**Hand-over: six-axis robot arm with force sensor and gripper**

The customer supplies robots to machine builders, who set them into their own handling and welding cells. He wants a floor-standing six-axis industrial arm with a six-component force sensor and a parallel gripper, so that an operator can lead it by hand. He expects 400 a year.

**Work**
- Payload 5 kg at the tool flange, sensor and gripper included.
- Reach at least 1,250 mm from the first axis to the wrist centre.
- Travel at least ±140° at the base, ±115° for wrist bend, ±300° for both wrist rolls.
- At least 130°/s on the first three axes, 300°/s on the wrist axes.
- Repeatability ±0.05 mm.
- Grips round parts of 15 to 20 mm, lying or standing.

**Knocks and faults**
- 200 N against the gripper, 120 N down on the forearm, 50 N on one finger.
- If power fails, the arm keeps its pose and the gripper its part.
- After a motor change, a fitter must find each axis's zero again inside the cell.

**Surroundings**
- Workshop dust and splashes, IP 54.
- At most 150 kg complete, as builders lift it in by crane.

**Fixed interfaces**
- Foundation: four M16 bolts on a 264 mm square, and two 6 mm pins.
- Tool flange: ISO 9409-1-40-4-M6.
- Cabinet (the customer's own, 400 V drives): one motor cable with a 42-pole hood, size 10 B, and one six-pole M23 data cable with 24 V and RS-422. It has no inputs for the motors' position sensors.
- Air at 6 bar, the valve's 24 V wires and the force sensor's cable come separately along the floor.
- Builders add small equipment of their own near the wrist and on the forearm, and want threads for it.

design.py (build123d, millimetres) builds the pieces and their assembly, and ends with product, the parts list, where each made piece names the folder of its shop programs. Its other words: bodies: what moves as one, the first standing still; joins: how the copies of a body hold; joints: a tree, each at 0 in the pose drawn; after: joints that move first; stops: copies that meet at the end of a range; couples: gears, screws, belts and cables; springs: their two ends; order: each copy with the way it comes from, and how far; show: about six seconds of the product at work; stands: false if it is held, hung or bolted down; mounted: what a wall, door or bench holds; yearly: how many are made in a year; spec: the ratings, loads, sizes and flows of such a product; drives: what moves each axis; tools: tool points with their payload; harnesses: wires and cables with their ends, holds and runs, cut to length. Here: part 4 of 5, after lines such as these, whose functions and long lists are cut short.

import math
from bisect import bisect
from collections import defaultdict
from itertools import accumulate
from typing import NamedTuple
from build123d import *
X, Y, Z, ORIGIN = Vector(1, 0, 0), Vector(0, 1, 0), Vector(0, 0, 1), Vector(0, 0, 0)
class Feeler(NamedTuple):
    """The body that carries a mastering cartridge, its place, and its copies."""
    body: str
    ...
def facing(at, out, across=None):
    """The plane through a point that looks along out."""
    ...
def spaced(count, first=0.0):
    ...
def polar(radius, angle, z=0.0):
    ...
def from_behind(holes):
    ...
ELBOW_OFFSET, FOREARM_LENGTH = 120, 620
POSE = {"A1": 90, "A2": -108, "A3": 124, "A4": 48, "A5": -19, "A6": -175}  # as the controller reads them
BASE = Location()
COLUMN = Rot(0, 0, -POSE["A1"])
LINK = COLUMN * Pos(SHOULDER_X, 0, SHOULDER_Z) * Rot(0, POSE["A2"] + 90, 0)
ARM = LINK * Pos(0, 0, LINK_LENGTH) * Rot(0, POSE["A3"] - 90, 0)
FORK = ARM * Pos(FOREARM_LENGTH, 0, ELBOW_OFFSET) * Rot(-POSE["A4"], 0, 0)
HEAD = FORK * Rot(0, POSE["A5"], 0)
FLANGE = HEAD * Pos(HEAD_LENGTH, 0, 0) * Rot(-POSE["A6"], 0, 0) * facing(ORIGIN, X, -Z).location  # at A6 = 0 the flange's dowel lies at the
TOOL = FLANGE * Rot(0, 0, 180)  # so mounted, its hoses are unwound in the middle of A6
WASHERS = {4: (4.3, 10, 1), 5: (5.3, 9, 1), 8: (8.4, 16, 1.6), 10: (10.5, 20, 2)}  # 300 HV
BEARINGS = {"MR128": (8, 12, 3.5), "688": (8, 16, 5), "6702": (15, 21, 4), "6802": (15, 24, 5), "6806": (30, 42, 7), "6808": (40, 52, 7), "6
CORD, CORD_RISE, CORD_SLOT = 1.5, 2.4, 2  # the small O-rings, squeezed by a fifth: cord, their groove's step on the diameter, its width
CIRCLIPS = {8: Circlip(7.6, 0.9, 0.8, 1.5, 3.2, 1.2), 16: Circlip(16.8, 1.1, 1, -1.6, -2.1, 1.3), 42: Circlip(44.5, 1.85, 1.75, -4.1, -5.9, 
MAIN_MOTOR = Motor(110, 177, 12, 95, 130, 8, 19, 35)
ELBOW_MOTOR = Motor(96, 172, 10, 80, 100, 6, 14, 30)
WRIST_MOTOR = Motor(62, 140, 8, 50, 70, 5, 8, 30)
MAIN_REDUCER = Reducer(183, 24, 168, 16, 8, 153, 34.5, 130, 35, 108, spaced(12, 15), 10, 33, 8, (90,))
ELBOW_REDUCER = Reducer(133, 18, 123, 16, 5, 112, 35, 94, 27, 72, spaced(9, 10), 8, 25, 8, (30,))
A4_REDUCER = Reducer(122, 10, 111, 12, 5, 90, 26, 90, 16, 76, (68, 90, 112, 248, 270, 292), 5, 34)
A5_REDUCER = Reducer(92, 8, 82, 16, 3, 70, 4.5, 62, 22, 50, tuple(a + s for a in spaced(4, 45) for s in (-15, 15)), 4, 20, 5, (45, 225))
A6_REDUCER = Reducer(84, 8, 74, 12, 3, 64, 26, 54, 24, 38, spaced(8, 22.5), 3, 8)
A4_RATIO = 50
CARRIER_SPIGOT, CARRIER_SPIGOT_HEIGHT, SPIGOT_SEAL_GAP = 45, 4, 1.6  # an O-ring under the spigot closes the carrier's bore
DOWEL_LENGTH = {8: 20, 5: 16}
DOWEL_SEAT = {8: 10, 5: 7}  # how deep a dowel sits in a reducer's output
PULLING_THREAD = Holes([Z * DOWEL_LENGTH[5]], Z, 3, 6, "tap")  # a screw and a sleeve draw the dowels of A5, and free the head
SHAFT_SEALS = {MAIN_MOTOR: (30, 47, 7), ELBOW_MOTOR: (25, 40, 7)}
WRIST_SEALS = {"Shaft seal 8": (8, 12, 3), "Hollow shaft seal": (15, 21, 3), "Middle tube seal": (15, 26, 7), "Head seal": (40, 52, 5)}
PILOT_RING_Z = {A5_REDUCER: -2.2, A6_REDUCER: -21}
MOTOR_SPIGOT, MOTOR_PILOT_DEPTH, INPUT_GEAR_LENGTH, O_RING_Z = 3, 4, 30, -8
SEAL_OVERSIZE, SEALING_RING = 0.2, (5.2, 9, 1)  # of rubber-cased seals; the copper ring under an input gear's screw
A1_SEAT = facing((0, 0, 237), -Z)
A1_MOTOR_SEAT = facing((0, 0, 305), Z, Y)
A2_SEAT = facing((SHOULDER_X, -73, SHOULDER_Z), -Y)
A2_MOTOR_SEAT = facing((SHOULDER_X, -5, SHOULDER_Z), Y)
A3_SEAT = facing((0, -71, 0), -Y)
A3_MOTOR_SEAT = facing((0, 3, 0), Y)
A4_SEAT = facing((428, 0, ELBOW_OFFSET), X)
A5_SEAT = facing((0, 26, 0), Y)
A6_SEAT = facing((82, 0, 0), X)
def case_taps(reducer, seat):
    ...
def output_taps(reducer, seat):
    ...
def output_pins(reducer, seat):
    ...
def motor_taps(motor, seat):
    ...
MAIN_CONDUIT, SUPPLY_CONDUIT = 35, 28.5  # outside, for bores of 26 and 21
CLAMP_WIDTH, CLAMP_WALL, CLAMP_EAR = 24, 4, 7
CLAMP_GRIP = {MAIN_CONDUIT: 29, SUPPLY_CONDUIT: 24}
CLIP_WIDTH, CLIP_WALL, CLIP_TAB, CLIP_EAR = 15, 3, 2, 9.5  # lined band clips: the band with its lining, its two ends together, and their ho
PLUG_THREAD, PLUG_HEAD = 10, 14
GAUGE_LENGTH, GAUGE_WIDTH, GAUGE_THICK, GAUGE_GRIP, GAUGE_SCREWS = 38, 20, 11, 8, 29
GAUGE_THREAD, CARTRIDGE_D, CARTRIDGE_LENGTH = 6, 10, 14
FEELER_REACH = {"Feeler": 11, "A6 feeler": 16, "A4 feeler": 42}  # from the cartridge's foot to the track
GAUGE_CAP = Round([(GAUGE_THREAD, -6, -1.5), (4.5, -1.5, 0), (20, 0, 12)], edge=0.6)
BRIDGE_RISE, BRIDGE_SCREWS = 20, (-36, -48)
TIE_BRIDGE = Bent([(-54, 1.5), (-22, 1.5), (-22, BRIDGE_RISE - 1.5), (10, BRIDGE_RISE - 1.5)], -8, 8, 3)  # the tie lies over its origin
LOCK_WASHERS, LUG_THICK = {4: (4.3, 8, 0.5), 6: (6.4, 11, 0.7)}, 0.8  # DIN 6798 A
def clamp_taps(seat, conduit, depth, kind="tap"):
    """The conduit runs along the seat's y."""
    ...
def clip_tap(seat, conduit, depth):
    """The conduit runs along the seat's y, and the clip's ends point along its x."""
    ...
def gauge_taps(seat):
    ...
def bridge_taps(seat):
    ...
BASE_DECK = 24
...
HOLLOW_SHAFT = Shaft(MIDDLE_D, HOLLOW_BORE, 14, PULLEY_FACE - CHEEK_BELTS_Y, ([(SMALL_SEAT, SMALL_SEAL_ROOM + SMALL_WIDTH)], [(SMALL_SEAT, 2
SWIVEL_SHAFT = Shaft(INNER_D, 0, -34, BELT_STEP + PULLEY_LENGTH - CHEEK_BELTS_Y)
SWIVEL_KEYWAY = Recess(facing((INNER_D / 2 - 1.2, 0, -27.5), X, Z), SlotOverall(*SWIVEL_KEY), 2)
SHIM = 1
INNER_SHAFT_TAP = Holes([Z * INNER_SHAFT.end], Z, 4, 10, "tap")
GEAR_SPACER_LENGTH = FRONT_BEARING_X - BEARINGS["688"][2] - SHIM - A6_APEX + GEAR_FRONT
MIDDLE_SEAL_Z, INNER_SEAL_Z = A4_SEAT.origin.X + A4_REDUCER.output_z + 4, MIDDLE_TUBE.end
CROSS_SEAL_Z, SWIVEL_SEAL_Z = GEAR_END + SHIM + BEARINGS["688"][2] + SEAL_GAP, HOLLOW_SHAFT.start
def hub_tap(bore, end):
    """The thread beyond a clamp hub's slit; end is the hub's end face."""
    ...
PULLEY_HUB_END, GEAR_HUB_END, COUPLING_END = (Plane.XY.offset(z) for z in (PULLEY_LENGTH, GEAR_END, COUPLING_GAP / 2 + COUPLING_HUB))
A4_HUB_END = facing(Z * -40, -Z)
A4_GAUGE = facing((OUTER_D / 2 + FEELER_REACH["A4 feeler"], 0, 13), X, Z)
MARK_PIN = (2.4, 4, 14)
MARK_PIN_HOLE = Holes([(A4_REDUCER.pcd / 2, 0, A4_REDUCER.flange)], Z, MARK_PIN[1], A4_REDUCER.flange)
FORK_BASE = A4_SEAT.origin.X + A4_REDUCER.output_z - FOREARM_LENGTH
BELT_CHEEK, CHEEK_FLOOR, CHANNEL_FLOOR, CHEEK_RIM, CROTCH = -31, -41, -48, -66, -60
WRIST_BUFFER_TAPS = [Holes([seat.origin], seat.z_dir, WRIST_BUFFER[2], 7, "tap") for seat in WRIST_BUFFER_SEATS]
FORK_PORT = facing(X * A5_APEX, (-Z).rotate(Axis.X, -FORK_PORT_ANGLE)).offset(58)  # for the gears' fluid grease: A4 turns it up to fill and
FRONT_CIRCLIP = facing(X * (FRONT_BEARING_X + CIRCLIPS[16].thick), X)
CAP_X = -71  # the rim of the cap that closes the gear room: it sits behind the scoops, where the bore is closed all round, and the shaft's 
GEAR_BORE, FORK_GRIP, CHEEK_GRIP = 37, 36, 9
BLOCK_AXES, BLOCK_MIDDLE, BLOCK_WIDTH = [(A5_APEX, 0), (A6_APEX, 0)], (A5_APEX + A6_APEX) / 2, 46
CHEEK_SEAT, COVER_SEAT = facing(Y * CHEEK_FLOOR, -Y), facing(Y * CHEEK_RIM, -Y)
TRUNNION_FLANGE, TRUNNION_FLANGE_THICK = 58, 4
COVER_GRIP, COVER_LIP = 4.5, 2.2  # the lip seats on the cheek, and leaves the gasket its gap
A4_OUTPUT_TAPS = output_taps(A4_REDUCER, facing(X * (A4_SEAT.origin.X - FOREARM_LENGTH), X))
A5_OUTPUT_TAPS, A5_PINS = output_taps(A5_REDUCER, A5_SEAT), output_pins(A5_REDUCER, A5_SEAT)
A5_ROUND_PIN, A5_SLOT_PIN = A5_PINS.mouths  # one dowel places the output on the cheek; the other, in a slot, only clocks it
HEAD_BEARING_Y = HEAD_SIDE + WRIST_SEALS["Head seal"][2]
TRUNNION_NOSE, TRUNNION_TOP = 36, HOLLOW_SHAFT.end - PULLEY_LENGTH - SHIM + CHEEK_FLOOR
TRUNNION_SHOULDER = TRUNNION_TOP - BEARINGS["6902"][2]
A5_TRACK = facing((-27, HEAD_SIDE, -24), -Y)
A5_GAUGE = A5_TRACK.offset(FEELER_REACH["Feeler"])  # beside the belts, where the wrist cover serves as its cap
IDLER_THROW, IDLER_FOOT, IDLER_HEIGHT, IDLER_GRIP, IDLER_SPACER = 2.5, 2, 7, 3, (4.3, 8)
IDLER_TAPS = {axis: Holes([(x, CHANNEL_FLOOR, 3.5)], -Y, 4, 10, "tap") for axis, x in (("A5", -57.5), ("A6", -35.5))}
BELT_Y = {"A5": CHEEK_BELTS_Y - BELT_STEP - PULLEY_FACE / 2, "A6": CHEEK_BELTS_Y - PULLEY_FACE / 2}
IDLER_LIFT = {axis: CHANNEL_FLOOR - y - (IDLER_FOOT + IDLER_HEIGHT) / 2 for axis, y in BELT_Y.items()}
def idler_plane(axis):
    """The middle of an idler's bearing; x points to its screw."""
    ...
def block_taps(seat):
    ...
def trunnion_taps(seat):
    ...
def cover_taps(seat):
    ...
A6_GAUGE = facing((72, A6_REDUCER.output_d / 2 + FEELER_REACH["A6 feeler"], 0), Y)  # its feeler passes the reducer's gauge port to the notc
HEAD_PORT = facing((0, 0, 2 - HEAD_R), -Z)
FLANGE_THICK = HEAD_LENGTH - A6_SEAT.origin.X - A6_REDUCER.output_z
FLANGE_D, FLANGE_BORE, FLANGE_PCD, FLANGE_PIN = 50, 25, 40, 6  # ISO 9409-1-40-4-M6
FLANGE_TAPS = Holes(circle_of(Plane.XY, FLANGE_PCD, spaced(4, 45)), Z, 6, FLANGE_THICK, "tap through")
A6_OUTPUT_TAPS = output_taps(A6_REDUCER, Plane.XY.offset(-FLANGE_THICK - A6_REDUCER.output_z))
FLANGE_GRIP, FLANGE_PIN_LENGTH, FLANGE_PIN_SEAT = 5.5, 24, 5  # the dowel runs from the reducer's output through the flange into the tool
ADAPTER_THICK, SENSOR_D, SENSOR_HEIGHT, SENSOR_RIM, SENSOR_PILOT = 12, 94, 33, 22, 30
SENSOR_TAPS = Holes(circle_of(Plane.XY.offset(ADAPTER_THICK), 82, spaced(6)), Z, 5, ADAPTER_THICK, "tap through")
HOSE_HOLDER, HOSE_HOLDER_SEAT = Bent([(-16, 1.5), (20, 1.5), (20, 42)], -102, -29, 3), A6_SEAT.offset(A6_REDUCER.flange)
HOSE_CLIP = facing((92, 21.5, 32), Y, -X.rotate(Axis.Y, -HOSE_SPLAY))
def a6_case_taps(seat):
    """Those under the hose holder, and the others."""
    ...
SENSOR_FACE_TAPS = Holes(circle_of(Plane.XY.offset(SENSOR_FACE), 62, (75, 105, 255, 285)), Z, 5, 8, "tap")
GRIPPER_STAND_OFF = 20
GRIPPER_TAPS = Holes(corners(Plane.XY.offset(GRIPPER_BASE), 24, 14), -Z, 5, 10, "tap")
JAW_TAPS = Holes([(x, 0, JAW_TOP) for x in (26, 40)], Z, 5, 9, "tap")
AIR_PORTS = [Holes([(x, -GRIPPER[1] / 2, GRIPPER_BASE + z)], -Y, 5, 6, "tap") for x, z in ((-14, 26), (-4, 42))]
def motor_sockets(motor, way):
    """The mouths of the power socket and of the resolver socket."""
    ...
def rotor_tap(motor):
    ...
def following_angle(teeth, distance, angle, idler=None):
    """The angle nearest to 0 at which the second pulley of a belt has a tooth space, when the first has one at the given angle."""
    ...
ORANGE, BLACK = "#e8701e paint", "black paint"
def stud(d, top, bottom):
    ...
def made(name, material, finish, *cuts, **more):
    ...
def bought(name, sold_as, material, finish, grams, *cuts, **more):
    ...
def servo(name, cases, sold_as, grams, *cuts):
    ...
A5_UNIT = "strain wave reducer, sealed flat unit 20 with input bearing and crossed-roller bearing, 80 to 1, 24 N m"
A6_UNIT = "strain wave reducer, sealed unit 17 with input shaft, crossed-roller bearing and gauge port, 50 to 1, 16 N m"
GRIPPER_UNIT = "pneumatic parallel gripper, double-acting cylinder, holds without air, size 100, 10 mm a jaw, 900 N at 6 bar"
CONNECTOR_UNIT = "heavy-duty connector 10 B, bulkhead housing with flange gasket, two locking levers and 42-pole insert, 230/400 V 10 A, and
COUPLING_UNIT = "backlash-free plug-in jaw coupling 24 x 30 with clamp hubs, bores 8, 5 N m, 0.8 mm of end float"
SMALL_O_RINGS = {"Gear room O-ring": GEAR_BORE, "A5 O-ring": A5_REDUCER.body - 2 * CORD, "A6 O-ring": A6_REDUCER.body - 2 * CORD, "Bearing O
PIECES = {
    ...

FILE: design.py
    **bought("A5 wave generator", A5_UNIT, "alloy steel", "bright steel", 90),
    **bought("A6 reducer housing", A6_UNIT, "alloy steel", ORANGE, 400),
    **bought("A6 reducer output", A6_UNIT, "alloy steel", "bright steel", 240, output_taps(A6_REDUCER, Plane.XY)),
    **bought("A6 wave generator", A6_UNIT, "alloy steel", "bright steel", 70),
    **servo("Main motor", ["A1 motor case", "A2 motor case"], "AC servo motor, flange 110, 400 V, 5.5 N m, peak 14 N m, 3300 rpm, 4.5 A, with resolver and 24 V brake of 12 N m", (1700, 3300, 1600, 800, 100), rotor_tap(MAIN_MOTOR)),
    **servo("Elbow motor", ["Elbow motor case"], "AC servo motor, flange 96, 400 V, 3 N m, peak 8 N m, 5000 rpm, 3.5 A, with resolver and 24 V brake of 4.5 N m", (1300, 2300, 1100, 550, 100), rotor_tap(ELBOW_MOTOR)),
    **servo("Wrist motor", ["Wrist motor case"], "AC servo motor, flange 62, 400 V, 0.8 N m, peak 2.4 N m, 6100 rpm, 1.2 A, with resolver and 24 V brake of 1.3 N m", (560, 760, 280, 120, 80)),
    **bought("Main shaft seal", "radial shaft seal DIN 3760 A 30 x 47 x 7", "rubber FKM", "black rubber", 12),
    **bought("Elbow shaft seal", "radial shaft seal DIN 3760 A 25 x 40 x 7", "rubber FKM", "black rubber", 9),
    "Main O-ring": {"bought": "ORING 149x2"},
    "Elbow O-ring": {"bought": "ORING 108x2"},
    "Spigot O-ring": {"bought": "ORING 41x2"},
    **{name: {"bought": f"ORING {bore:g}x{CORD}"} for name, bore in SMALL_O_RINGS.items()},
    **bought("Circlip 8", "shaft circlip DIN 471 8 x 0.8, groove 7.6 x 0.9", "spring steel", "blackened steel", 0.2, flexible=True),
    **bought("Circlip 16", "inverted bore circlip JV 16 x 1, groove 16.8 x 1.1", "spring steel", "blackened steel", 0.5, flexible=True),
    **bought("Circlip 42", "bore circlip DIN 472 42 x 1.75, groove 44.5 x 1.85", "spring steel", "blackened steel", 5.4, flexible=True),
    **{f"Washer M{d}": {"bought": f"ISO7089 M{d}"} for d in (8, 10)},
    **bought("Washer M4", "plain washer 4.3 x 10 x 1, 300 HV", "steel", "zinc steel", 0.5),
    **bought("Washer M5", "small washer ISO 7092 5, 300 HV", "steel", "zinc steel", 0.3),
    **bought("Sealing ring", "flat sealing ring DIN 7603 5 x 9 x 1", "copper", "copper", 0.4),
    **bought("Lock washer", "serrated lock washer DIN 6798 A 6.4, for earthing", "spring steel", "zinc steel", 0.3),
    **bought("Small lock washer", "serrated lock washer DIN 6798 A 4.3, for earthing", "spring steel", "zinc steel", 0.1),
    "Dowel 8": {"bought": f"ISO2338 8x{DOWEL_LENGTH[8]}"},
    **bought("Dowel 5", "extractable dowel pin DIN 7979 D 5 m6 x 16, hardened, with M3 pulling thread and air flat", "steel", "bright steel", 2.1, PULLING_THREAD),
    **bought("Mark pin", "spring pin ISO 8752 4 x 14", "stainless steel", "stainless steel", 0.8),
    "Plate dowel": {"bought": "ISO2338 5x12"},
    "Flange dowel": {"bought": f"ISO2338 {FLANGE_PIN}x{FLANGE_PIN_LENGTH}"},
    **bought("Shim 8", "shim ring 8 x 11 x 1, chosen in steps of 0.02", "steel", "bright steel", 0.4),
    **bought("Shim 15", "shim ring 15 x 19 x 1, chosen in steps of 0.02", "steel", "bright steel", 0.8),
    **bought("Swivel key", "parallel key DIN6885 A 2 x 2 x 10, steel C45", "steel C45", "bright steel", 0.3),
    **bought("Coupling hub", COUPLING_UNIT, "aluminium", "aluminium", 11, hub_tap(INNER_D, COUPLING_END)),
    **bought("Coupling spider", COUPLING_UNIT, "TPU", "red plastic", 2),
    **bought("Sealing cap", "sealing cap 16 x 4, nitrile rubber on steel", "rubber NBR", "black rubber", 2),
    **bought("Oil plug", "collared screw plug M10 x 1.5 with a captive seal", "steel", ORANGE, 8, threads=stud(PLUG_THREAD, 0, -8)),
    **bought("Drain plug", "magnetic drain plug M10 x 1.5 with a captive seal", "steel", ORANGE, 25, threads=stud(PLUG_THREAD, 0, -8)),
    **bought("Eyebolt", "eye bolt DIN 580 M12, 340 kg", "steel", ORANGE, 180, threads=stud(12, 0, -20.5)),
    **bought("Buffer", "polyurethane stop buffer 20 x 18 with M6 stud", "TPU", "white plastic", 11, threads=stud(6, 0, -9)),
    **bought("Wrist buffer", "polyurethane stop buffer 16 x 8 with M4 stud", "TPU", "black rubber", 4, threads=stud(4, 0, -6)),
    **bought("Main conduit clamp", "hinged clamp for conduit of 35 outside", "PA6", "black plastic", 45),
    **bought("Supply conduit clamp", "hinged clamp for conduit of 28.5 outside", "PA6", "black plastic", 28),
    **bought("Main band clip", "lined band clip DIN 3016, 35 x 15, stainless", "stainless steel", "stainless steel", 26),
    **bought("Supply band clip", "lined band clip DIN 3016, 28 x 15, stainless", "stainless steel", "stainless steel", 22),
    **bought("Conduit gland", "flanged conduit gland, nominal width 21", "PA6", "black plastic", 18),
    # The hood belongs to the cabinet's cable, which is left out with the cabinet
    **bought("Motor socket", CONNECTOR_UNIT, "aluminium", "grey paint", 160),

    **bought("Motor plug", CONNECTOR_UNIT, "aluminium", "grey paint", 260),
    **bought("Locking lever", CONNECTOR_UNIT, "stainless steel", "stainless steel", 25),
    **bought("Data socket", "M23 flange socket with gasket, 6 poles, IP67", "brass", "nickel", 45),
    **bought("Grommet", "cable grommet for an 18 mm hole in a 4 mm wall", "rubber NBR", "black rubber", 3),
    # The seal has a hole for each cable, and is drawn with one for all
    **bought("Cable seal", "split multi-cable sealing grommet for a 44 mm hole in an 8 mm wall, 13 cables, IP65", "rubber NBR", "black rubber", 18),
    # The valve has a coil for each way and no spring: without current it stays as it is, and the gripper keeps its hold
    **bought("Solenoid valve", "5/2 double-solenoid valve, bistable with detent, 24 V 2 W, 8 bar, push-in ports 6 mm, silenced exhausts, M8 socket, IP65", "aluminium", "aluminium", 230),
    **bought("Force sensor", "six-component force and torque sensor, 94 x 33, 660 N, 60 N m, M8 socket", "aluminium", "stainless steel", 900, SENSOR_FACE_TAPS),
    **bought("Gripper body", GRIPPER_UNIT, "aluminium", "#8c8a68 paint", 900, GRIPPER_TAPS, *AIR_PORTS),
    **bought("Gripper jaw", GRIPPER_UNIT, "steel", "blackened steel", 60, JAW_TAPS),
    **bought("Air elbow", "push-in elbow M5 for 6 mm tube, 10 bar", "brass", "nickel", 7, threads=stud(5, 0, -4)),
}
SHAFTS = {"Outer tube": OUTER_TUBE, "Middle tube": MIDDLE_TUBE, "Inner shaft": INNER_SHAFT, "Cross shaft": CROSS_SHAFT, "Hollow shaft": HOLLOW_SHAFT, "Swivel shaft": SWIVEL_SHAFT}
for shaft_name in SHAFTS:
    PIECES |= made(shaft_name, "steel C45", "bright steel", *[INNER_SHAFT_TAP] * (shaft_name == "Inner shaft"))
for hub_bore in HUBS:
    PIECES |= made(f"Pulley {hub_bore}", "aluminium 7075-T6", "aluminium", hub_tap(hub_bore, PULLEY_HUB_END))
for turned_name in ("Idler roller", "Gear spacer"):
    PIECES |= made(turned_name, "steel C45", "bright steel")
for hardened_name in (*FEELER_REACH, "Notch pin"):
    PIECES |= made(hardened_name, "stainless steel 420", "stainless steel")
PIECES |= made("Gauge cap", "stainless steel 303", "stainless steel", threads=stud(GAUGE_THREAD, 0, GAUGE_CAP.outside[0][1]))
PIECES |= made("Feeler spring", "stainless steel 304", "stainless steel") | made("Notch post", "mild steel S235", "zinc steel")
for hub_bore, gear_grams in ((INNER_D, 51), (MIDDLE_D, 52)):
    PIECES |= bought(f"Mitre gear {hub_bore}", f"ground Zerol mitre gear of a matched pair, module {MODULE}, {GEAR_TEETH} teeth, case-hardened, DIN 3965 quality 6, clamp hub {hub_bore} H7",
                     "alloy steel", "bright steel", gear_grams, hub_tap(hub_bore, GEAR_HUB_END))
for seal_name, seal_size in WRIST_SEALS.items():
    PIECES |= bought(seal_name, "radial shaft seal {} x {} x {}, rubber-cased".format(*seal_size), "rubber FKM", "black rubber", round((seal_size[1] ** 2 - seal_size[0] ** 2) * seal_size[2] / 700, 1))
for idler_axis, idler_lift in IDLER_LIFT.items():
    PIECES |= bought(f"{idler_axis} idler spacer", f"steel round spacer M4 x {idler_lift:g}, plain, outside 8", "steel", "zinc steel", round(0.28 * idler_lift, 1))
for bearing_number in BEARINGS:  # greased for life, with rubber seals on both sides
    PIECES |= {f"Bearing {bearing_number} {ring} ring": {"bought": f"BEARING {bearing_number}"} for ring in ("inner", "outer")}

# ================================================================ Assembly: every copy's place, body, joins and step
PLACES, BODIES, JOINS, LUGS, FEELERS = defaultdict(list), defaultdict(list, base=[]), [], {}, {}
HOSTS = {"column": "Column-1", "link": "Link arm-1", "arm": "Forearm-1", "fork": "Wrist fork-1", "head": "Swivel head-1"}  # each link's casting
STANDARDS = {"cap": "ISO4762", "button": "ISO7380", "hexagon": "ISO4017"}  # class 10.9, and all set with medium threadlocker


def point(frame, p=ORIGIN):
    return [round(v, 4) for v in (frame * Pos(Vector(p))).position]


def heading(frame, way=Z):
    return [round(v, 7) for v in (frame * Pos(Vector(way).normalized())).position - frame.position]


def copy_of(piece, body, place):
    PLACES[piece].append(place)
    BODIES[body].append(f"{piece}-{len(PLACES[piece])}")
    return BODIES[body][-1]


def put(copies, frame, way=Z, travel=60):
    return {"put": copies, "from": heading(frame, way), "travel": travel}


def fit(piece, body, place, way=Z, travel=60, join=None):
    """One copy, brought in from the given side of its own frame."""
    name = copy_of(piece, body, place)
    if join:
        JOINS.append([name, *join])
    return put([name], place, way, travel)


def group(name, steps, frame, way, travel):
    return {"group": name, "steps": [{"put": steps[0]["put"]}, *steps[1:]]}, put(["@" + name], frame, way, travel)


def screws(body, frame, tapped, grip, length, kind="cap", painted=False):
    piece = f"{'Painted' if painted else kind.capitalize()} screw M{tapped.d}x{length}"
    PIECES[piece] = {"bought": f"{STANDARDS[kind]} M{tapped.d}x{length}", "finish": ORANGE if painted else "zinc steel"}
    return put([copy_of(piece, body, frame * facing(Vector(p) + tapped.out * grip, tapped.out).location) for p in tapped.mouths], frame, tapped.out, length + 2)


def at_holes(piece, body, frame, holes, lift, join=None):
    """A copy on the axis of each hole, so far above its mouth."""
    names = [copy_of(piece, body, frame * facing(Vector(p) + holes.out * lift, holes.out).location) for p in holes.mouths]
    JOINS.extend([name, *join] for name in names if join)
    return put(names, frame, holes.out, 16)


def washered(body, frame, taps, grip, length, kind="cap"):
    return at_holes(f"Washer M{taps.d}", body, frame, taps, grip), screws(body, frame, taps, grip + WASHERS[taps.d][2], length, kind)


def bonded(body, frame, taps, grip, length, kind="cap", lug=0):
    """Screws on serrated washers, which cut through the coat and earth what they hold."""
    return (at_holes("Lock washer" if taps.d == 6 else "Small lock washer", body, frame, taps, grip),
            screws(body, frame, taps, grip + LOCK_WASHERS[taps.d][2] + lug, length, kind))


def dowels(body, frame, holes, holder):
    return at_holes(f"Dowel {holes.d}", body, frame, holes, -DOWEL_SEAT[holes.d], (holder, "press"))


def last(piece):
    return f"{piece}-{len(PLACES[piece])}"


def hub_screw(piece, body, bore, end, shaft):
    """Draws the clamp hub of a piece's last copy shut on its shaft."""
    JOINS.append([last(piece), shaft, "clamp"])
    return screws(body, PLACES[piece][-1], hub_tap(bore, end), HUBS[bore][1] + COLLAR_SLIT / 2, HUBS[bore][2])


def bearing(number, place, inner, outer, way=Z, travel=20, seated="press"):
    """inner and outer: the body and the copy that each ring is fast to, on a shaft by retaining compound; a ring with no copy slides."""
    rings = [copy_of(f"Bearing {number} {ring} ring", body, place) for ring, (body, _) in (("inner", inner), ("outer", outer))]
    JOINS.extend([ring, seat, join] for ring, (_, seat), join in zip(rings, (inner, outer), ("glue", seated)) if seat)
    return put(rings, place, way, travel)


def lip_seal(piece, place, housing, way, travel):
    """The open side looks along the place's -z; housing is a body and a copy."""
    return fit(piece, housing[0], place, way, travel, (housing[1], "press"))


def circlip(size, place, holder, travel):
    """Its outer face lies on the place."""
    return fit(f"Circlip {size}", holder[0], place * Pos(0, 0, -CIRCLIPS[size].thick), Z, travel, (holder[1], "snap"))


def pulley(bore, body, shaft, place, way):
    return fit(f"Pulley {bore}", body, place, way, 45), hub_screw(f"Pulley {bore}", body, bore, PULLEY_HUB_END, shaft)


def coupling_hub(shaft, place):
    return fit("Coupling hub", "A6 shaft", place, -Z, 30), hub_screw("Coupling hub", "A6 shaft", INNER_D, COUPLING_END, shaft)


def lay_belt(piece, body, place):
    return {"put": [copy_of(piece, body, place)], "in_place": "wound"}


def mitre_gear(bore, body, shaft, place):
    return fit(f"Mitre gear {bore}", body, place, -Z, 70), hub_screw(f"Mitre gear {bore}", body, bore, GEAR_HUB_END, shaft)


def turned_over(place, z):
    return place * Pos(0, 0, z) * Rot(180, 0, 0)


def motor_unit(name, case, body, rotor_body, place):
    return {"put": [copy_of(case, body, place), *[copy_of(f"{name} {part}", body, place) for part in ("stator", "brake", "resolver")], copy_of(f"{name} rotor", rotor_body, place)]}


def main_drive(axis, size, motor, case, body, frame, seat):
    """Shaft seal, then the motor with its input gear."""
    place, rotor = frame * seat.location, f"{axis} rotor"
    return (fit(f"{size} shaft seal", body, place * Pos(0, 0, -MOTOR_PILOT_DEPTH - SHAFT_SEALS[motor][2]), Z, 200, (BODIES[body][0], "press")),
            *group(f"{axis} motor", [motor_unit(f"{size} motor", case, body, rotor, place), fit(f"{size} input gear", rotor, place, -Z),
                                     fit("Sealing ring", rotor, turned_over(place, -motor.shaft_length - INPUT_GEAR_LENGTH)),
                                     screws(rotor, place, rotor_tap(motor), INPUT_GEAR_LENGTH + SEALING_RING[2], 40)], place, Z, 280),
            screws(body, frame, motor_taps(motor, seat), motor.flange, 25 if motor == MAIN_MOTOR else 20))


def main_reducer(axis, size, reducer, body, carrier_body, frame, seat, length, painted=False):
    place = frame * seat.location
    return (*group(f"{axis} reducer", [{"put": [copy_of(f"{size} reducer case", body, place), copy_of(f"{size} reducer carrier", carrier_body, place * Rot(0, 0, OUTPUT_TURN[axis]))]},
                                       dowels(carrier_body, place * Rot(0, 0, OUTPUT_TURN[axis]), output_pins(reducer, Plane.XY), last(f"{size} reducer carrier")),
                                       fit(f"{size} O-ring", body, place * Pos(0, 0, O_RING_Z), -Z)], place, Z, 90),
            screws(body, frame, case_taps(reducer, seat), reducer.flange, length, painted=painted))


def spigot_seal(body, frame, reducer, seat):
    return fit("Spigot O-ring", body, frame * seat.offset(reducer.output_z + CARRIER_SPIGOT_HEIGHT + SPIGOT_SEAL_GAP / 2).location, -Z, 20)


def wave_unit(axis, place, *bodies, angle=0):
    return {"put": [copy_of(f"{axis} reducer housing", bodies[0], place), copy_of(f"{axis} reducer output", bodies[1], place * Rot(0, 0, OUTPUT_TURN[axis])),
                    copy_of(f"{axis} wave generator", bodies[2], place * Rot(0, 0, angle))]}


def gauge(axis, body, frame, seat, feeler="Feeler", holder=False, cap=True):
    """Spring and feeler, and the cartridge that shuts them in: pressed into the link, or into a holder that is screwed onto it."""
    place = frame * seat.location
    steps = [fit("Feeler spring", body, place, travel=30), fit(feeler, f"{axis} feeler", place)]
    if holder:
        steps += [*group(f"{axis} gauge", [fit("Gauge holder", body, place), fit("Gauge cartridge", body, place, join=(last("Gauge holder"), "press"))], place, Z, 30),
                  screws(body, frame, gauge_taps(seat), GAUGE_GRIP, 14, "hexagon")]
    else:
        steps.append(fit("Gauge cartridge", body, place, travel=30, join=(HOSTS[body], "press")))
    FEELERS[axis] = Feeler(body, place, last(feeler), last("Feeler spring"), last("Gauge cartridge"))
    return steps + ([fit("Gauge cap", body, place * Pos(0, 0, CARTRIDGE_LENGTH), travel=20)] if cap else [])


def notch_pin(body, frame, track):
    return fit("Notch pin", body, frame * track.location, travel=20, join=(HOSTS[body], "press"))


def earth_point(name, body, frame, tap, way, grip=0, length=10):
    """A screw for a ring lug whose wire leaves along way."""
    steps = bonded(body, frame, tap, grip, length, lug=LUG_THICK)
    LUGS[name] = last("Lock washer"), frame * facing(Vector(tap.mouths[0]) + tap.out * (grip + LOCK_WASHERS[tap.d][2]), way, tap.out).location
    return steps


def tie_bridge(body, frame, seat):
    return fit("Tie bridge", body, frame * seat.location, travel=25), screws(body, frame, bridge_taps(seat), TIE_BRIDGE.t, 10)


def conduit_clamp(body, frame, seat, conduit, engaged, way=Z):
    return (fit("Main conduit clamp" if conduit == MAIN_CONDUIT else "Supply conduit clamp", body, frame * seat.location, way, 100),
            screws(body, frame, clamp_taps(seat, conduit, 0), CLAMP_GRIP[conduit], CLAMP_GRIP[conduit] + engaged))


def band_clip(body, frame, seat, conduit):
    return (fit("Main band clip" if conduit == MAIN_CONDUIT else "Supply band clip", body, frame * seat.location), screws(body, frame, clip_tap(seat, conduit, 0), CLIP_TAB, 8, "button"))


def buffers(body, frame, taps, piece="Buffer"):
    return [fit(piece, body, frame * facing(tap.mouths[0], tap.out).location, travel=20) for tap in taps]


OUTPUT_TURN = {"A1": -POSE["A1"], "A2": -POSE["A2"] - 90, "A3": POSE["A3"] - 90, "A4": -POSE["A4"], "A5": -POSE["A5"], "A6": -POSE["A6"] - 90}
SHAFT_LINE = ARM * facing(ARM_LINE.origin, X, Z).location  # the three long shafts
REAR = ARM * REAR_FACE.location
EVEN_BELT, A4_BELT = (SMALL_TEETH, SMALL_TEETH), (LARGE_TEETH, SMALL_TEETH)
WRIST_BELTS = {axis: facing((apex, BELT_Y[axis], 0), -Y) for axis, apex in (("A5", A5_APEX), ("A6", A6_APEX))}
BELTS = {"A4 belt": (A4_BELT, A4_MOTOR_Y, 180), "A5 rear belt": (EVEN_BELT, -A5_MOTOR_Y, -90),
         **{f"{axis} wrist belt": (EVEN_BELT, -plane.origin.X, POSE["A4"], tuple(plane.to_local_coords(idler_plane(axis).origin))[:2]) for axis, plane in WRIST_BELTS.items()}}
for belt_name, (belt_teeth, belt_distance, *_) in BELTS.items():
    belt_length = BELT_PITCH * round(2 * belt_distance / BELT_PITCH + sum(belt_teeth) / 2)
    PIECES |= bought(belt_name, f"timing belt T5, 6 wide, endless, {belt_length} long", "rubber", "black rubber", round(belt_length / 70, 1), flexible=True)
CROSS = {axis: FORK * facing(X * apex, -Y).location * Rot(0, 0, POSE["A4"]) for axis, apex in (("A5", A5_APEX), ("A6", A6_APEX))}
SWIVEL_TURN, HOLLOW_TURN = following_angle(*BELTS["A5 wrist belt"]), following_angle(*BELTS["A6 wrist belt"])
SWIVEL_LINE, HOLLOW_LINE = (FORK * facing(ORIGIN, -Y).location * Rot(0, 0, turn) for turn in (SWIVEL_TURN, HOLLOW_TURN))


def base_steps():
    return [{"put": [copy_of("Base frame", "base", BASE)]}, *tie_bridge("base", BASE, BASE_BRIDGE), spigot_seal("base", BASE, MAIN_REDUCER, A1_SEAT), fit("Oil plug", "base", A1_DRAIN.location),
            fit("Notch post", "base", POST_SEAT.location), screws("base", BASE, post_taps(POST_SEAT), POST_THICK, 10),
            *group("column", [fit("Column", "column", COLUMN), *main_reducer("A1", "Main", MAIN_REDUCER, "column", "base", COLUMN, A1_SEAT, 40),
                              *tie_bridge("column", COLUMN, LOOP_BRIDGE)], BASE, Z, 80),
            screws("base", BASE, A1_OUTPUT_TAPS, BASE_DECK, 40),
            *bonded("base", BASE, EARTH_TAP, 0, 10),
            *[step for name, tap in zip(("column in", "column out"), COLUMN_EARTHS) for step in earth_point(name, "column", COLUMN, tap, COLUMN_EARTH_PAD.x_dir)]]


def main_axis_steps():
    bracket = LINK * LINK_PAD.location
    return [*main_drive("A1", "Main", MAIN_MOTOR, "A1 motor case", "column", COLUMN, A1_MOTOR_SEAT),
            *main_reducer("A2", "Main", MAIN_REDUCER, "column", "link", COLUMN, A2_SEAT, 40, painted=True),
            *[fit("Oil plug", "column", COLUMN * port.location) for port in COLUMN_PORTS],
            *main_drive("A2", "Main", MAIN_MOTOR, "A2 motor case", "column", COLUMN, A2_MOTOR_SEAT),
            fit("Eyebolt", "column", COLUMN * EYE_SEAT.location), *gauge("A1", "column", COLUMN, A1_GAUGE, holder=True), notch_pin("column", COLUMN, A2_TRACK),
            *conduit_clamp("column", COLUMN, COLUMN_CLAMP, MAIN_CONDUIT, 11, X),
            *group("link arm", [fit("Link arm", "link", LINK), spigot_seal("link", LINK, MAIN_REDUCER, A2_ON_LINK), spigot_seal("link", LINK, ELBOW_REDUCER, A3_ON_LINK)], LINK, -Y, 120),
            *washered("link", LINK, A2_OUTPUT_TAPS, SHOULDER_GRIP, 40), *buffers("link", LINK, LINK_BUFFERS), *gauge("A2", "link", LINK, A2_GAUGE), *gauge("A3", "link", LINK, A3_GAUGE),
            fit("Link bracket", "link", bracket), screws("link", LINK, LINK_PAD_TAPS, BRACKET_THICK, 14, "button"), *earth_point("link", "link", LINK, LINK_EARTH, Z, BRACKET_THICK, 16),
            *[step for seat, conduit in LINK_CLIPS for step in band_clip("link", bracket, seat, conduit)],
            *group("forearm", [fit("Forearm", "arm", ARM), *main_reducer("A3", "Elbow", ELBOW_REDUCER, "arm", "link", ARM, A3_SEAT, 30),
                               fit("Drain plug", "arm", ARM * ELBOW_DRAIN.location, travel=20), fit("Oil plug", "arm", ARM * ELBOW_FILLER.location, travel=20), notch_pin("arm", ARM, A3_TRACK),
                               *tie_bridge("arm", ARM, ARM_BRIDGE), *earth_point("forearm", "arm", ARM, ARM_EARTH, -X),
                               fit("Elbow bracket", "arm", ARM * ARM_PAD.location), screws("arm", ARM, ARM_PAD_TAPS, BRACKET_THICK, 16, "button"),
                               *[step for seat, conduit in ELBOW_CLAMPS for step in conduit_clamp("arm", ARM * ARM_PAD.location, seat, conduit, BRACKET_THICK)]], ARM, Y, 80),
            *washered("link", LINK, A3_OUTPUT_TAPS, ELBOW_GRIP, 30),
            *main_drive("A3", "Elbow", ELBOW_MOTOR, "Elbow motor case", "arm", ARM, A3_MOTOR_SEAT)]


def cross_shaft_steps(axis, number):
    place, body, shaft = CROSS[axis], f"{axis} cross shaft", f"Cross shaft-{number}"
    seats = ((body, shaft), ("fork", "Bearing block-1"))
    wheel, way = (turned_over(place, PULLEY_LENGTH - CHEEK_BELTS_Y), -Z) if axis == "A5" else (place * Pos(0, 0, -CHEEK_BELTS_Y), Z)
    return [lip_seal("Shaft seal 8", place * Pos(0, 0, CROSS_SEAL_Z), seats[1], -Z, 20),
            bearing("688", place * Pos(0, 0, GEAR_END + SHIM), *seats, -Z), bearing("688", place * Pos(0, 0, -CHEEK_BELTS_Y - SHIM - 5), *seats), fit("Cross shaft", body, place),
            fit("Shim 8", body, place * Pos(0, 0, GEAR_END), -Z), *mitre_gear(INNER_D, body, shaft, place), fit("Shim 8", body, place * Pos(0, 0, -CHEEK_BELTS_Y - SHIM)), *pulley(INNER_D, body, shaft, wheel, way)]


def fork_steps():
    root, sleeve = ARM * NOSE_FACE.location, FORK * facing(X * FORK_BASE, X).location
    a5_gear, a6_gear = (turned_over(SHAFT_LINE, FOREARM_LENGTH + apex) for apex in (A5_APEX, A6_APEX))
    middle, inner, fork, in_sleeve = ("A5 shaft", "Middle tube-1"), ("A6 shaft", "Inner shaft-1"), ("fork", "Wrist fork-1"), ("fork", "Bearing sleeve-1")
    block, spacer = FORK * CHEEK_SEAT.location, SHAFT_LINE * Pos(0, 0, FOREARM_LENGTH + A6_APEX - GEAR_FRONT)
    return [fit("Wrist root", "arm", root), screws("arm", ARM, NOSE_TAPS, ROOT_GRIP, 20),
            *group("A4 reducer", [wave_unit("A4", ARM * A4_SEAT.location, "arm", "fork", "A4 shaft", angle=90), fit("Outer tube", "A4 shaft", SHAFT_LINE * Rot(0, 0, A4_RATIO * POSE["A4"] - 90), -Z),
                                  hub_screw("A4 wave generator", "A4 shaft", OUTER_D, A4_HUB_END, "Outer tube-1")], ARM, X, 640),
            screws("arm", ARM, case_taps(A4_REDUCER, A4_SEAT), A4_REDUCER.flange, 20, painted=True),
            at_holes("Mark pin", "arm", ARM * A4_SEAT.location, MARK_PIN_HOLE, 5 - MARK_PIN[2], ("A4 reducer housing-1", "press")), *gauge("A4", "arm", root, A4_GAUGE, "A4 feeler", holder=True),
            *group("fork", [fit("Wrist fork", "fork", FORK), *group("long shafts", [
                fit("Middle tube", "A5 shaft", SHAFT_LINE), bearing("MR128", SHAFT_LINE * Pos(0, 0, MIDDLE_TUBE.start + MIDDLE_REAMED), ("A6 shaft", None), middle, -Z, 160, "glue"),
                *mitre_gear(MIDDLE_D, *middle, a5_gear), fit("Shim 15", "A5 shaft", a5_gear * Pos(0, 0, GEAR_END), Z, 680),
                bearing("6802", a5_gear * Pos(0, 0, GEAR_END + SHIM), middle, in_sleeve, Z, 680), fit("Bearing sleeve", "fork", sleeve, -Z, 680),
                lip_seal("Middle tube seal", turned_over(SHAFT_LINE, MIDDLE_SEAL_Z), in_sleeve, Z, 680), fit("Gear room O-ring", "fork", sleeve * Pos(0, 0, 4 + CORD_SLOT / 2)),
                bearing("6702", SHAFT_LINE * Pos(0, 0, OUTER_TUBE.end - OUTER_REAMED + 4), middle, ("A4 shaft", None), -Z, 350),
                *group("inner shaft", [fit("Inner shaft", "A6 shaft", SHAFT_LINE), bearing("MR128", SHAFT_LINE * Pos(0, 0, MIDDLE_TUBE.end - MIDDLE_REAMED + 2), inner, ("A5 shaft", None), Z, 230),
                                       bearing("MR128", SHAFT_LINE * Pos(0, 0, MIDDLE_TUBE.end - SMALL_SEAL_ROOM - SMALL_WIDTH), inner, ("A5 shaft", None), Z, 100)], SHAFT_LINE, Z, 720),
                lip_seal("Shaft seal 8", turned_over(SHAFT_LINE, INNER_SEAL_Z), middle, -Z, 90), circlip(INNER_D, turned_over(a6_gear, GEAR_END), inner, 50),
                *mitre_gear(INNER_D, *inner, a6_gear), fit("Gear spacer", "A6 shaft", spacer)], FORK, -X, 140),
                fit("Shim 8", "A6 shaft", spacer * Pos(0, 0, GEAR_SPACER_LENGTH), Z, 130), bearing("688", spacer * Pos(0, 0, GEAR_SPACER_LENGTH + SHIM), inner, fork, Z, 130),
                circlip(16, FORK * FRONT_CIRCLIP.location, fork, 130), *washered("A6 shaft", SHAFT_LINE, INNER_SHAFT_TAP, END_GAP, 8, "button"),
                fit("Sealing cap", "fork", FORK * facing(X * CAP_X, X).location, Z, 130, ("Wrist fork-1", "press"))], ARM, X, 680),
            *washered("fork", FORK, A4_OUTPUT_TAPS, FORK_GRIP, 45), *buffers("fork", FORK, WRIST_BUFFER_TAPS, "Wrist buffer"), fit("Oil plug", "fork", FORK * FORK_PORT.location),
            *group("cross shafts", [fit("Bearing block", "fork", block), *[fit("Gear room O-ring", "fork", block * Pos(*axis, -CORD_SLOT / 2), -Z, 20) for axis in BLOCK_AXES],
                                    *cross_shaft_steps("A5", 1), *cross_shaft_steps("A6", 2)], FORK, -Y, 80),
            screws("fork", FORK, block_taps(CHEEK_SEAT), 4, 12)]


def wrist_belt_steps(axis, way, length):
    """Way is the side from which the roller goes over its bearing: each roller's wider side looks away from the other belt."""
    tap, middle, body = IDLER_TAPS[axis], FORK * idler_plane(axis).location, f"{axis} idler"
    foot = middle * Pos(0, 0, -(IDLER_FOOT + IDLER_HEIGHT) / 2)
    return [lay_belt(f"{axis} wrist belt", "fork", FORK * WRIST_BELTS[axis].location), at_holes(f"{axis} idler spacer", "fork", FORK, tap, 0),
            *group(body, [fit("Idler eccentric", "fork", foot),
                          *group(f"{axis} roller", [fit("Idler roller", body, middle if way == Z else turned_over(middle, 0)),
                                                    bearing("6802", foot * Pos(0, 0, IDLER_FOOT), ("fork", last("Idler eccentric")), (body, last("Idler roller")), -way)], foot, Z, 20)], foot, Z, 40),
            screws("fork", FORK, tap, IDLER_LIFT[axis] + IDLER_GRIP, length)]

def head_steps():
    hollow, trunnion, swivel, head = ("A6 hollow shaft", "Hollow shaft-1"), ("fork", "Trunnion-1"), ("A5 input", "Swivel shaft-1"), ("head", "Swivel head-1")
    a6_turn = 90 - POSE["A5"] - HOLLOW_TURN
    a6_gear = HEAD * facing(ORIGIN, X).location * Rot(0, 0, a6_turn)
    return [*group("head", [fit("Swivel head", "head", HEAD),
                            *group("A6 reducer", [wave_unit("A6", HEAD * A6_SEAT.location, "head", "flange", "A6 input", angle=a6_turn),
                                                  fit("A6 O-ring", "head", HEAD * A6_SEAT.offset(PILOT_RING_Z[A6_REDUCER]).location, -Z),
                                                  fit("Shim 8", "A6 input", a6_gear * Pos(0, 0, GEAR_END), -Z), *mitre_gear(INNER_D, "A6 input", "A6 wave generator-1", a6_gear)], HEAD, X, 90),
                            screws("head", HEAD, a6_case_taps(A6_SEAT)[1], A6_REDUCER.flange, 14, painted=True),
                            *group("A5 reducer", [wave_unit("A5", HEAD * A5_SEAT.location, "head", "fork", "A5 input", angle=-POSE["A5"] - SWIVEL_TURN),
                                                  fit("A5 O-ring", "head", HEAD * A5_SEAT.offset(PILOT_RING_Z[A5_REDUCER]).location, -Z)], HEAD, Y, 60),
                            screws("head", HEAD, case_taps(A5_REDUCER, A5_SEAT), A5_REDUCER.flange, 14, painted=True),
                            bearing("6808", HEAD * facing(Y * HEAD_BEARING_Y, Y).location, ("fork", None), head, -Z), lip_seal("Head seal", HEAD * facing(Y * HEAD_BEARING_Y, -Y).location, head, Z, 20),
                            fit("Oil plug", "head", HEAD * HEAD_PORT.location), notch_pin("head", HEAD, A5_TRACK), *gauge("A6", "head", HEAD, A6_GAUGE, "A6 feeler", holder=True)], FORK, X, 120),
            # The trunnion plugs in with both its shafts, and comes out the same way
            *group("trunnion", [fit("Trunnion", "fork", FORK * CHEEK_SEAT.location), lip_seal("Hollow shaft seal", HOLLOW_LINE * Pos(0, 0, CROSS_SEAL_Z), trunnion, Z, 20),
                                bearing("6802", HOLLOW_LINE * Pos(0, 0, GEAR_END + SHIM), hollow, trunnion, -Z), bearing("6902", HOLLOW_LINE * Pos(0, 0, TRUNNION_SHOULDER - CHEEK_FLOOR), hollow, trunnion),
                                *group("hollow shaft", [
                                    fit("Hollow shaft", hollow[0], HOLLOW_LINE), *mitre_gear(MIDDLE_D, *hollow, HOLLOW_LINE),  # clamped before the bearing under its hub is bonded
                                    bearing("MR128", HOLLOW_LINE * Pos(0, 0, SWIVEL_SEAL_Z + SMALL_SEAL_ROOM), ("A5 input", None), hollow, -Z, seated="glue"),
                                    lip_seal("Shaft seal 8", HOLLOW_LINE * Pos(0, 0, SWIVEL_SEAL_Z), hollow, -Z, 20),
                                    *[bearing("MR128", HOLLOW_LINE * Pos(0, 0, HOLLOW_SHAFT.end - k * SMALL_WIDTH), swivel, hollow, seated="glue") for k in (2, 1)],
                                    fit("Shim 15", hollow[0], HOLLOW_LINE * Pos(0, 0, GEAR_END))], HOLLOW_LINE, -Z, 60),
                                fit("Shim 15", hollow[0], HOLLOW_LINE * Pos(0, 0, TRUNNION_TOP - CHEEK_FLOOR)), *pulley(MIDDLE_D, *hollow, turned_over(HOLLOW_LINE, HOLLOW_SHAFT.end), -Z),
                                fit("Swivel shaft", "A5 input", SWIVEL_LINE, Z, 120),
                                fit("Swivel key", "A5 input", SWIVEL_LINE * SWIVEL_KEYWAY.floor.location, Z, 10, (swivel[1], "press"))], FORK, -Y, 110),
            screws("fork", FORK, trunnion_taps(CHEEK_SEAT), TRUNNION_FLANGE_THICK, 10),
            *[dowels("fork", FORK, A5_PINS._replace(mouths=[mouth]), holder) for mouth, holder in ((A5_ROUND_PIN, "Wrist fork-1"), (A5_SLOT_PIN, "A5 reducer output-1"))],
            screws("fork", FORK, A5_OUTPUT_TAPS, CHEEK_GRIP, 16, painted=True),
            *gauge("A5", "fork", FORK, A5_GAUGE, cap=False),
            *wrist_belt_steps("A6", -Z, 16), *pulley(INNER_D, *swivel, SWIVEL_LINE * Pos(0, 0, BELT_STEP - CHEEK_BELTS_Y), Z), *wrist_belt_steps("A5", Z, 25),
            fit("Wrist gasket", "fork", FORK * COVER_SEAT.location), fit("Wrist cover", "fork", FORK * COVER_SEAT.location),
            screws("fork", FORK, cover_taps(COVER_SEAT), COVER_GRIP, 10)]


def wrist_motor_steps(axis, number, belt, side, z, way):
    """A side motor goes in with its pulley, and its belt is laid on through the window."""
    place, rotor = REAR * PLATE_MOTORS[number].location, f"{axis} rotor"
    plane = ARM * facing((z + way.Z * PULLEY_FACE / 2, 0, ELBOW_OFFSET), X, Y * side).location
    angle = following_angle(*BELTS[belt])
    wheel = plane * Pos(BELTS[belt][1], 0, -way.Z * PULLEY_FACE / 2) * Rot(0, 0, angle) * Rot(90 - 90 * way.Z, 0, 0)
    return [*group(f"{axis} motor", [motor_unit("Wrist motor", "Wrist motor case", "arm", rotor, place), *pulley(INNER_D, rotor, last("Wrist motor rotor"), wheel, way)], place, Z, 60),
            lay_belt(belt, "arm", plane), screws("arm", REAR, PLATE_TAPS[number], WRIST_MOTOR.flange, 16, "button")]


def rear_steps():
    coupling, spacer = SHAFT_LINE * Pos(0, 0, COUPLING_X), REAR * PLATE_MOTORS[2].location
    outer = ("A4 shaft", "Outer tube-1")
    return [fit("Bearing O-ring", "arm", ARM * REAR_BEARING.location, Z, 70), bearing("6806", ARM * REAR_BEARING.offset(-BEARINGS["6806"][2] / 2).location, outer, ("arm", None), Z, 70),
            circlip(42, ARM * REAR_CIRCLIP.location, ("arm", "Forearm-1"), 70), bearing("6802", SHAFT_LINE * Pos(0, 0, OUTER_TUBE.start), ("A5 shaft", "Middle tube-1"), outer, -Z, 50),
            *pulley(OUTER_D, "A4 shaft", "Outer tube-1", SHAFT_LINE * Pos(0, 0, OUTER_TUBE.start) * Rot(0, 0, 90), -Z),
            *pulley(MIDDLE_D, "A5 shaft", "Middle tube-1", turned_over(SHAFT_LINE, REAR_BELTS_X + PULLEY_FACE), Z),
            *coupling_hub("Inner shaft-1", coupling), fit("Coupling spider", "A6 shaft", coupling, -Z, 30),
            *[fit("Plate dowel", "arm", REAR * Pos(*p, -8), join=("Forearm-1", "press")) for p in PLATE_PINS],
            fit("Motor plate", "arm", REAR), screws("arm", ARM, REAR_TAPS, 6, 16),
            *wrist_motor_steps("A4", 0, "A4 belt", 1, REAR_BELTS_X + PULLEY_LENGTH, -Z), *wrist_motor_steps("A5", 1, "A5 rear belt", -1, REAR_BELTS_X, Z),
            fit("Motor spacer", "arm", spacer),
            *group("A6 motor", [motor_unit("Wrist motor", "Wrist motor case", "arm", "A6 shaft", spacer * Pos(0, 0, SPACER_LENGTH)),
                                *coupling_hub("Wrist motor rotor-3", turned_over(coupling, 0) * Rot(0, 0, 90))], spacer, Z, 70),
            screws("arm", REAR, PLATE_TAPS[2], SPACER_LENGTH + WRIST_MOTOR.flange, 65),
            fit("Belt cover", "arm", ARM * BELT_COVER_SEAT.location), screws("arm", ARM, belt_cover_taps(BELT_COVER_SEAT), BELT_COVER[2], 10)]


def box_steps():
    resolver_box = BOX_BACK.offset(GASKET_GAP).location
    return [*group("terminal box", [fit("Terminal box", "base", BASE),
                                    fit("Cable seal", "base", facing(from_behind(CABLE_ENTRY).mouths[0], X).location, travel=20, join=("Terminal box-1", "snap"))], BASE, -X, 60),
            screws("base", BASE, BOX_TAPS, BOX_WALL, 20), *earth_point("base", "base", BASE, BASE_EARTH, -Z, BOX_WALL, 20),
            put([copy_of("Motor socket", "base", MOTOR_SOCKET_SEAT.location)], MOTOR_SOCKET_SEAT.location), screws("base", BASE, motor_socket_taps(MOTOR_SOCKET_SEAT), 4, 10),
            fit("Motor plug", "base", MOTOR_SOCKET_SEAT.offset(MOTOR_SOCKET_HEIGHT).location),
            *[fit("Locking lever", "base", MOTOR_SOCKET_SEAT.location * Rot(0, 0, turn), X, 14) for turn in spaced(2)],
            fit("Data socket", "base", DATA_SOCKET_SEAT.location), screws("base", BASE, data_socket_taps(DATA_SOCKET_SEAT), 3, 10),
            fit("Resolver gasket", "base", BOX_BACK.location),
            *group("resolver box", [fit("Resolver box", "base", resolver_box), fit("Resolver board", "base", resolver_box * BOARD_SEAT.location),
                                    screws("base", resolver_box, BOARD_TAPS, BOARD_THICK, 6)], BASE, -X, 60),
            *bonded("base", BASE, resolver_box_taps(BOX_BACK), GASKET_GAP + RESOLVER_BOX_GRIP, 30),
            fit("Valve box", "arm", ARM), screws("arm", ARM, VALVE_BOX_TAPS, VALVE_BOX_GRIP, 16, "button"),
            fit("Solenoid valve", "arm", ARM * VALVE_SEAT.location, travel=100), screws("arm", ARM, VALVE_TAPS, VALVE_GRIP, 30),
            fit("Grommet", "arm", ARM * Pos(BOX_INLET), travel=20, join=("Valve box-1", "snap")),
            fit("Conduit gland", "arm", ARM * TOOL_GLAND.location), screws("arm", ARM, gland_taps(TOOL_GLAND), 4, 10), screws("arm", ARM, SPARE_TAPS, 0, 8, "button")]


def tool_steps():
    sides = {"left jaw": TOOL, "right jaw": TOOL * Rot(0, 0, 180)}
    holder = HEAD * HOSE_HOLDER_SEAT.location
    return [fit("Hose holder", "head", holder), screws("head", HEAD, a6_case_taps(A6_SEAT)[0], A6_REDUCER.flange + HOSE_HOLDER.t, 16), *band_clip("head", holder, HOSE_CLIP, SUPPLY_CONDUIT),
            fit("Tool flange", "flange", FLANGE), fit("Flange dowel", "flange", FLANGE * Pos(FLANGE_PCD / 2, 0, -FLANGE_THICK - FLANGE_PIN_SEAT), join=("Tool flange-1", "press")),
            screws("flange", FLANGE, A6_OUTPUT_TAPS, FLANGE_GRIP, 12),
            fit("Sensor adapter", "flange", FLANGE), screws("flange", FLANGE, FLANGE_TAPS, 5, 12), fit("Force sensor", "flange", TOOL), screws("flange", TOOL, SENSOR_TAPS, SENSOR_RIM, 30),
            *group("gripper", [{"put": [copy_of("Gripper body", "flange", TOOL), *[copy_of("Gripper jaw", body, place) for body, place in sides.items()]]},
                               fit("Gripper adapter", "flange", TOOL, -Z), screws("flange", TOOL, GRIPPER_TAPS, GRIPPER_STAND_OFF - 7, 20)], TOOL, Z, 40),
            screws("flange", TOOL, SENSOR_FACE_TAPS, GRIPPER_STAND_OFF - 6, 20),
            *[step for body, place in sides.items() for step in (fit("Finger", body, place), screws(body, place, JAW_TAPS, 8, 16))],
            *[fit("Air elbow", "flange", TOOL * facing(port.mouths[0], port.out).location, travel=20) for port in AIR_PORTS]]


def lid_steps():
    block = COLUMN * BUFFER_BLOCK_SEAT.location
    return [dowels("base", BASE, BASE_STOP_PINS, "Base frame-1"), fit("Base stop", "base", BASE_STOP_SEAT.location, X), screws("base", BASE, BASE_STOP_TAPS, STOP_GRIP, 30),
            fit("Lid gasket", "base", LID_SEAT.location, travel=10), fit("Terminal box lid", "base", LID_SEAT.offset(GASKET_GAP).location, travel=20),
            *[step | {"travel": 40} for step in bonded("base", BASE, lid_taps(LID_SEAT), GASKET_GAP + LID_GRIP, 16, "button")],
            fit("Left drum shell", "base", BASE, Y, 190), fit("Right drum shell", "base", BASE, -Y, 190), *[step for taps in DRUM_TAPS for step in bonded("base", BASE, taps, DRUM_THICK, 14, "button")],
            fit("Buffer block", "column", block), screws("column", COLUMN, buffer_block_taps(BUFFER_BLOCK_SEAT), BUFFER_FOOT[2], 25), *buffers("column", block, BLOCK_BUFFERS),
            fit("Valve box lid", "arm", ARM, travel=100), screws("arm", ARM, VALVE_LID_TAPS, VALVE_LID_GRIP, 16, "button")]


ORDER = [*base_steps(), *main_axis_steps(), *fork_steps(), *head_steps(), *rear_steps(), *box_steps(), *tool_steps(), *lid_steps()]

# ================================================================ Wiring
# The controller stands in its own cabinet, with the fuses, the drives, the brake outputs and the stop circuit that cuts them.
#   400 V, three phases a motor, from its drive: 4.5 A (A1, A2), 3.5 A (A3), 1.2 A (A4 to A6); motor socket, one power cable a motor
#   24 V, 0.7 A a brake at most, from the brake outputs: two cores of the same cables; without current the brakes hold
#   24 V, 0.2 A, and RS-422: data socket to the resolver board, which excites and reads the six resolvers and the windings' Pt1000 sensors, one cable a motor
#   Protective earth: 4 mm2 from the motor socket's two leading earth contacts to terminal box, base and column; 2.5 mm2 from a twin lug there through the conduit to link arm and forearm; a core to each motor
#   Screens: those of the power cables go on through the motor socket, those of the resolver cables through the board's rim to its earthed box
#   24 V, 0.1 A for each of the valve's two coils, 6 bar air, and the force sensor's own cable: in the outer hose package
def plug(on, by, place, **more):
    return {"on": on, "by": by, "at": point(place), "out": heading(place), "row": heading(place, X), **more}


def lug(name):
    washer, place = LUGS[name]
    return plug(washer, "ring M6", place)


def earth_contact(side):
    """The earth terminal at one end of the motor socket."""
    return plug("Motor socket-1", "ferrule", MOTOR_SOCKET_SEAT.location * facing((24 * side, 12 * side, -MOTOR_SOCKET_BACK), -Z).location)


def clamped(piece, number, conduit):
    place = PLACES[piece][number - 1]
    return {"by": f"{piece}-{number}", "at": point(place, Z * (conduit / 2 + (CLIP_WALL if piece.endswith("clip") else CLAMP_WALL))), "along": heading(place, Y)}


def tied(number, bundle):
    place = PLACES["Tie bridge"][number - 1]
    return {"tie": f"Tie bridge-{number}", "at": point(place, Z * (BRIDGE_RISE + bundle / 2)), "along": heading(place, X)}


def breakout(frame, at, along, **more):
    return {"at": point(frame, at), "along": heading(frame, along), **more}


def led(frame, *points):
    return [point(frame, p) for p in points]


MOTORS = [("A1 motor case", 1, MAIN_MOTOR, X, 4.5), ("A2 motor case", 1, MAIN_MOTOR, -X, 4.5), ("Elbow motor case", 1, ELBOW_MOTOR, -X, 3.5),
          *[("Wrist motor case", number, WRIST_MOTOR, -Z, 1.2) for number in (1, 2, 3)]]


# Contacts of the motors' power plugs for U, V, PE, brake +, brake -, W and the screen.
# M23, 3 + PE + 4: the phases take the large contacts 1, 4 and 3, earth the leading one in place 2, the brake the small ones A and B. M17, 6 + PE: earth has the leading contact
POWER_PINS = {"M23 8": ("1", "4", "2", "A", "B", "3", "shell"), "M17 7": ("1", "2", "PE", "4", "5", "3", "shell")}


def motor_plugs(motor):
    return ("M17 7", "M12 12") if motor == WRIST_MOTOR else ("M23 8", "M23 12")


def motor_ends():
    ends = {}
    for axis, (case, number, motor, way, _) in enumerate(MOTORS, 1):
        for name, by, mouth in zip(("XM", "XP"), motor_plugs(motor), motor_sockets(motor, way)):
            ends[f"{name}{axis}"] = plug(f"{case}-{number}", by, PLACES[case][number - 1] * mouth.location, keyed="marker sleeve and length")
        ends[f"X{axis}"] = {"board": "Resolver board-1", "ref": f"J{axis + 1}", "keyed": "marker sleeve", "fitted_in_place": True}
    return ends


def motor_cables():
    cables = []
    for axis, (_, _, motor, _, amps) in enumerate(MOTORS, 1):
        power = [(f"U{axis}", "black", amps), (f"V{axis}", "brown", amps), ("PE", "green-yellow", 0), (f"BRAKE{axis}+", "red", 0.7), (f"BRAKE{axis}-", "blue", 0.7), (f"W{axis}", "grey", amps),
                 ("SCREEN", "screen", 0)]
        bridge = (axis + 2) // 3
        resolver = [(f"EXC{bridge}+", "white"), (f"EXC{bridge}-", "brown"), (f"SIN{axis}+", "green"), (f"SIN{axis}-", "yellow"), (f"COS{axis}+", "grey"), (f"COS{axis}-", "pink"),
                    (f"TEMP{axis}", "red"), ("GND", "blue"), ("SCREEN", "screen")]
        cables += [{"kind": f"6x{0.5 if motor == WRIST_MOTOR else 1} screened robot cable 600 V", "d": 7.2 if motor == WRIST_MOTOR else 8.8, "from": "X30", "to": f"XM{axis}",
                    "cores": [[net, str(len(power) * (axis - 1) + pin), POWER_PINS[motor_plugs(motor)[0]][pin - 1], colour, load] for pin, (net, colour, load) in enumerate(power, 1)]},
                   {"kind": "8x0.14 screened robot cable, twisted pairs", "d": 5.4, "from": f"X{axis}", "to": f"XP{axis}",
                    "cores": [[net, str(pin), str(pin), colour, 0.03] for pin, (net, colour) in enumerate(resolver, 1)]}]
    return cables


VALVE_ENDS = [ARM * VALVE_SEAT.location * port.location for port in VALVE_PORTS]
A1_LOOP = [(90, 44), (55, 42), (20, 42), (-15, 42), (-48, 55), (-72, 125), (-54, 200)]  # angle and z; the bend keeps clear of the drum
TOOL_CONDUIT_WAY = [(215, 80, 220), (255, 160, 160), (240, 225, 50), (220, 280, -80), (285, 290, -155), (430, 230, -85), (595, 175, 40)]  # the sag is what A4 winds on
WRIST_LOOP = [(-85, -80, 45), (-55, -160, 40), (5, -200, 30), (70, -190, 25)]  # the lines' spare length: a ring that A6 winds up and unwinds
HARNESSES = [
    {"name": "Cable set", "after": "Conduit gland-1",
     "ends": {"X30": plug("Motor plug-1", "heavy-duty 42", MOTOR_SOCKET_SEAT.location * facing(Z * -MOTOR_SOCKET_BACK, -Z).location, drawn="Motor socket-1", amps=10, fitted_in_place=True), **motor_ends(),
              "PE0": earth_contact(-1), "PE1": lug("column in"), "PE2": lug("column out"), "PE3": lug("link"), "PE4": lug("forearm")},
     "holds": {"board": breakout(BASE, (-220, 35, 62), X), "box": {"by": "Cable seal-1", **breakout(BASE, Vector(CABLE_ENTRY.mouths[0]) - X * BOX_WALL / 2, X)},
               "base": tied(1, CABLE_BUNDLE), "disc": tied(2, CABLE_BUNDLE),
               "slot": breakout(COLUMN, polar(129, 124, 272), polar(1, 214, 1.3), body="column"), "column": clamped("Main conduit clamp", 1, MAIN_CONDUIT),
               "low": clamped("Main band clip", 1, MAIN_CONDUIT), "high": clamped("Main band clip", 2, MAIN_CONDUIT), "elbow": clamped("Main conduit clamp", 2, MAIN_CONDUIT),
               "arm": tied(3, 22)},
     "runs": [*[[f"X{axis}", length, "board"] for axis, length in enumerate((80, 73, 73, 75, 68, 68), 1)], ["board", 55, "box"], ["X30", 122, "box"], ["PE0", 135, "box"],
              {"via": ["box", 131, *led(BASE, polar(124, 150, 56)), "base"], "cover": "ties"},
              {"via": ["base", 780, *led(BASE, *[polar(LOOP_R - 14, angle, z) for angle, z in A1_LOOP]), "disc"], "cover": "braid"},
              {"via": ["disc", 155, *led(COLUMN, polar(128, 98, 224)), "slot"], "cover": "ties"},
              ["slot", 260, *led(COLUMN, (-108, 125, 325), (-100, 165, 375)), "XM1"], ["slot", 250, *led(COLUMN, (-106, 120, 340), (-88, 135, 425)), "XP1"],
              ["slot", 275, *led(COLUMN, (-80, 112, 335), (-25, 118, 360), (45, 114, 332)), "XM2"], ["slot", 255, *led(COLUMN, (-78, 120, 325), (-25, 142, 342), (45, 152, 326)), "XP2"],
              {"via": ["slot", 200, *led(COLUMN, polar(138, 152, 297), polar(140, 180, 287)), "column"], "cover": "ties"},
              {"via": ["column", 590, *led(COLUMN, (-50, -160, 285), (70, -215, 300), (140, -250, 380)), "low"], "cover": "conduit 26"},
              {"via": ["low", LINK_CLIP_PITCH + 3, "high"], "cover": "conduit 26"},
              {"via": ["high", 405, *led(LINK, (-35, -228, 520), (25, -190, 600), (120, -130, 580)), "elbow"], "cover": "conduit 26"},
              {"via": ["elbow", 365, *led(ARM, (135, 5, 38), (100, 55, 48), (40, 84, 62), (-20, 86, 62)), "arm"], "cover": "ties"},
              ["slot", 90, "PE1"], ["slot", 85, "PE2"], ["high", 155, *led(LINK, (0, -240, 455)), "PE3"], ["arm", 120, *led(ARM, (-145, 60, 45)), "PE4"],
              ["arm", 210, *led(ARM, (-168, 95, -15)), "XM3"], ["arm", 230, *led(ARM, (-172, 120, -15)), "XP3"],
              *[["arm", length, end] for end, length in (("XM4", 110), ("XP4", 150), ("XM5", 220), ("XP5", 215), ("XM6", 190), ("XP6", 210))]],
     "wires": [["PE", f"PE{start}.1", f"PE{end}.1", f"{mm2} mm2 green-yellow flex"] for start, end, mm2 in ((0, 1, 4), (2, 3, 2.5), (2, 4, 2.5))],
     "cables": motor_cables()},
    {"name": "Data lead", "after": "Conduit gland-1",
     "ends": {"X31": plug("Data socket-1", "solder", DATA_SOCKET_SEAT.location * facing(Z * -8, -Z).location, pitch=2.5), "J1": {"board": "Resolver board-1", "ref": "J1"}},
     "runs": [{"via": ["X31", 110, "J1"], "cover": "twisted"}],
     "wires": [[net, f"X31.{pin}", f"J1.{pin}", f"AWG24 {colour}", 0.2 if pin < 3 else 0.03]
               for pin, (net, colour) in enumerate([("+24V", "red"), ("GND", "blue"), ("TX+", "white"), ("TX-", "brown"), ("RX+", "green"), ("RX-", "yellow")], 1)]},
    {"name": "Base earth lead", "after": "Conduit gland-1", "ends": {"PE": earth_contact(1), "stud": lug("base")},
     "runs": [["PE", 64, "stud"]], "wires": [["PE", "PE.1", "stud.1", "4 mm2 green-yellow"]]},
    {"name": "Hose package", "after": "Air elbow-2",
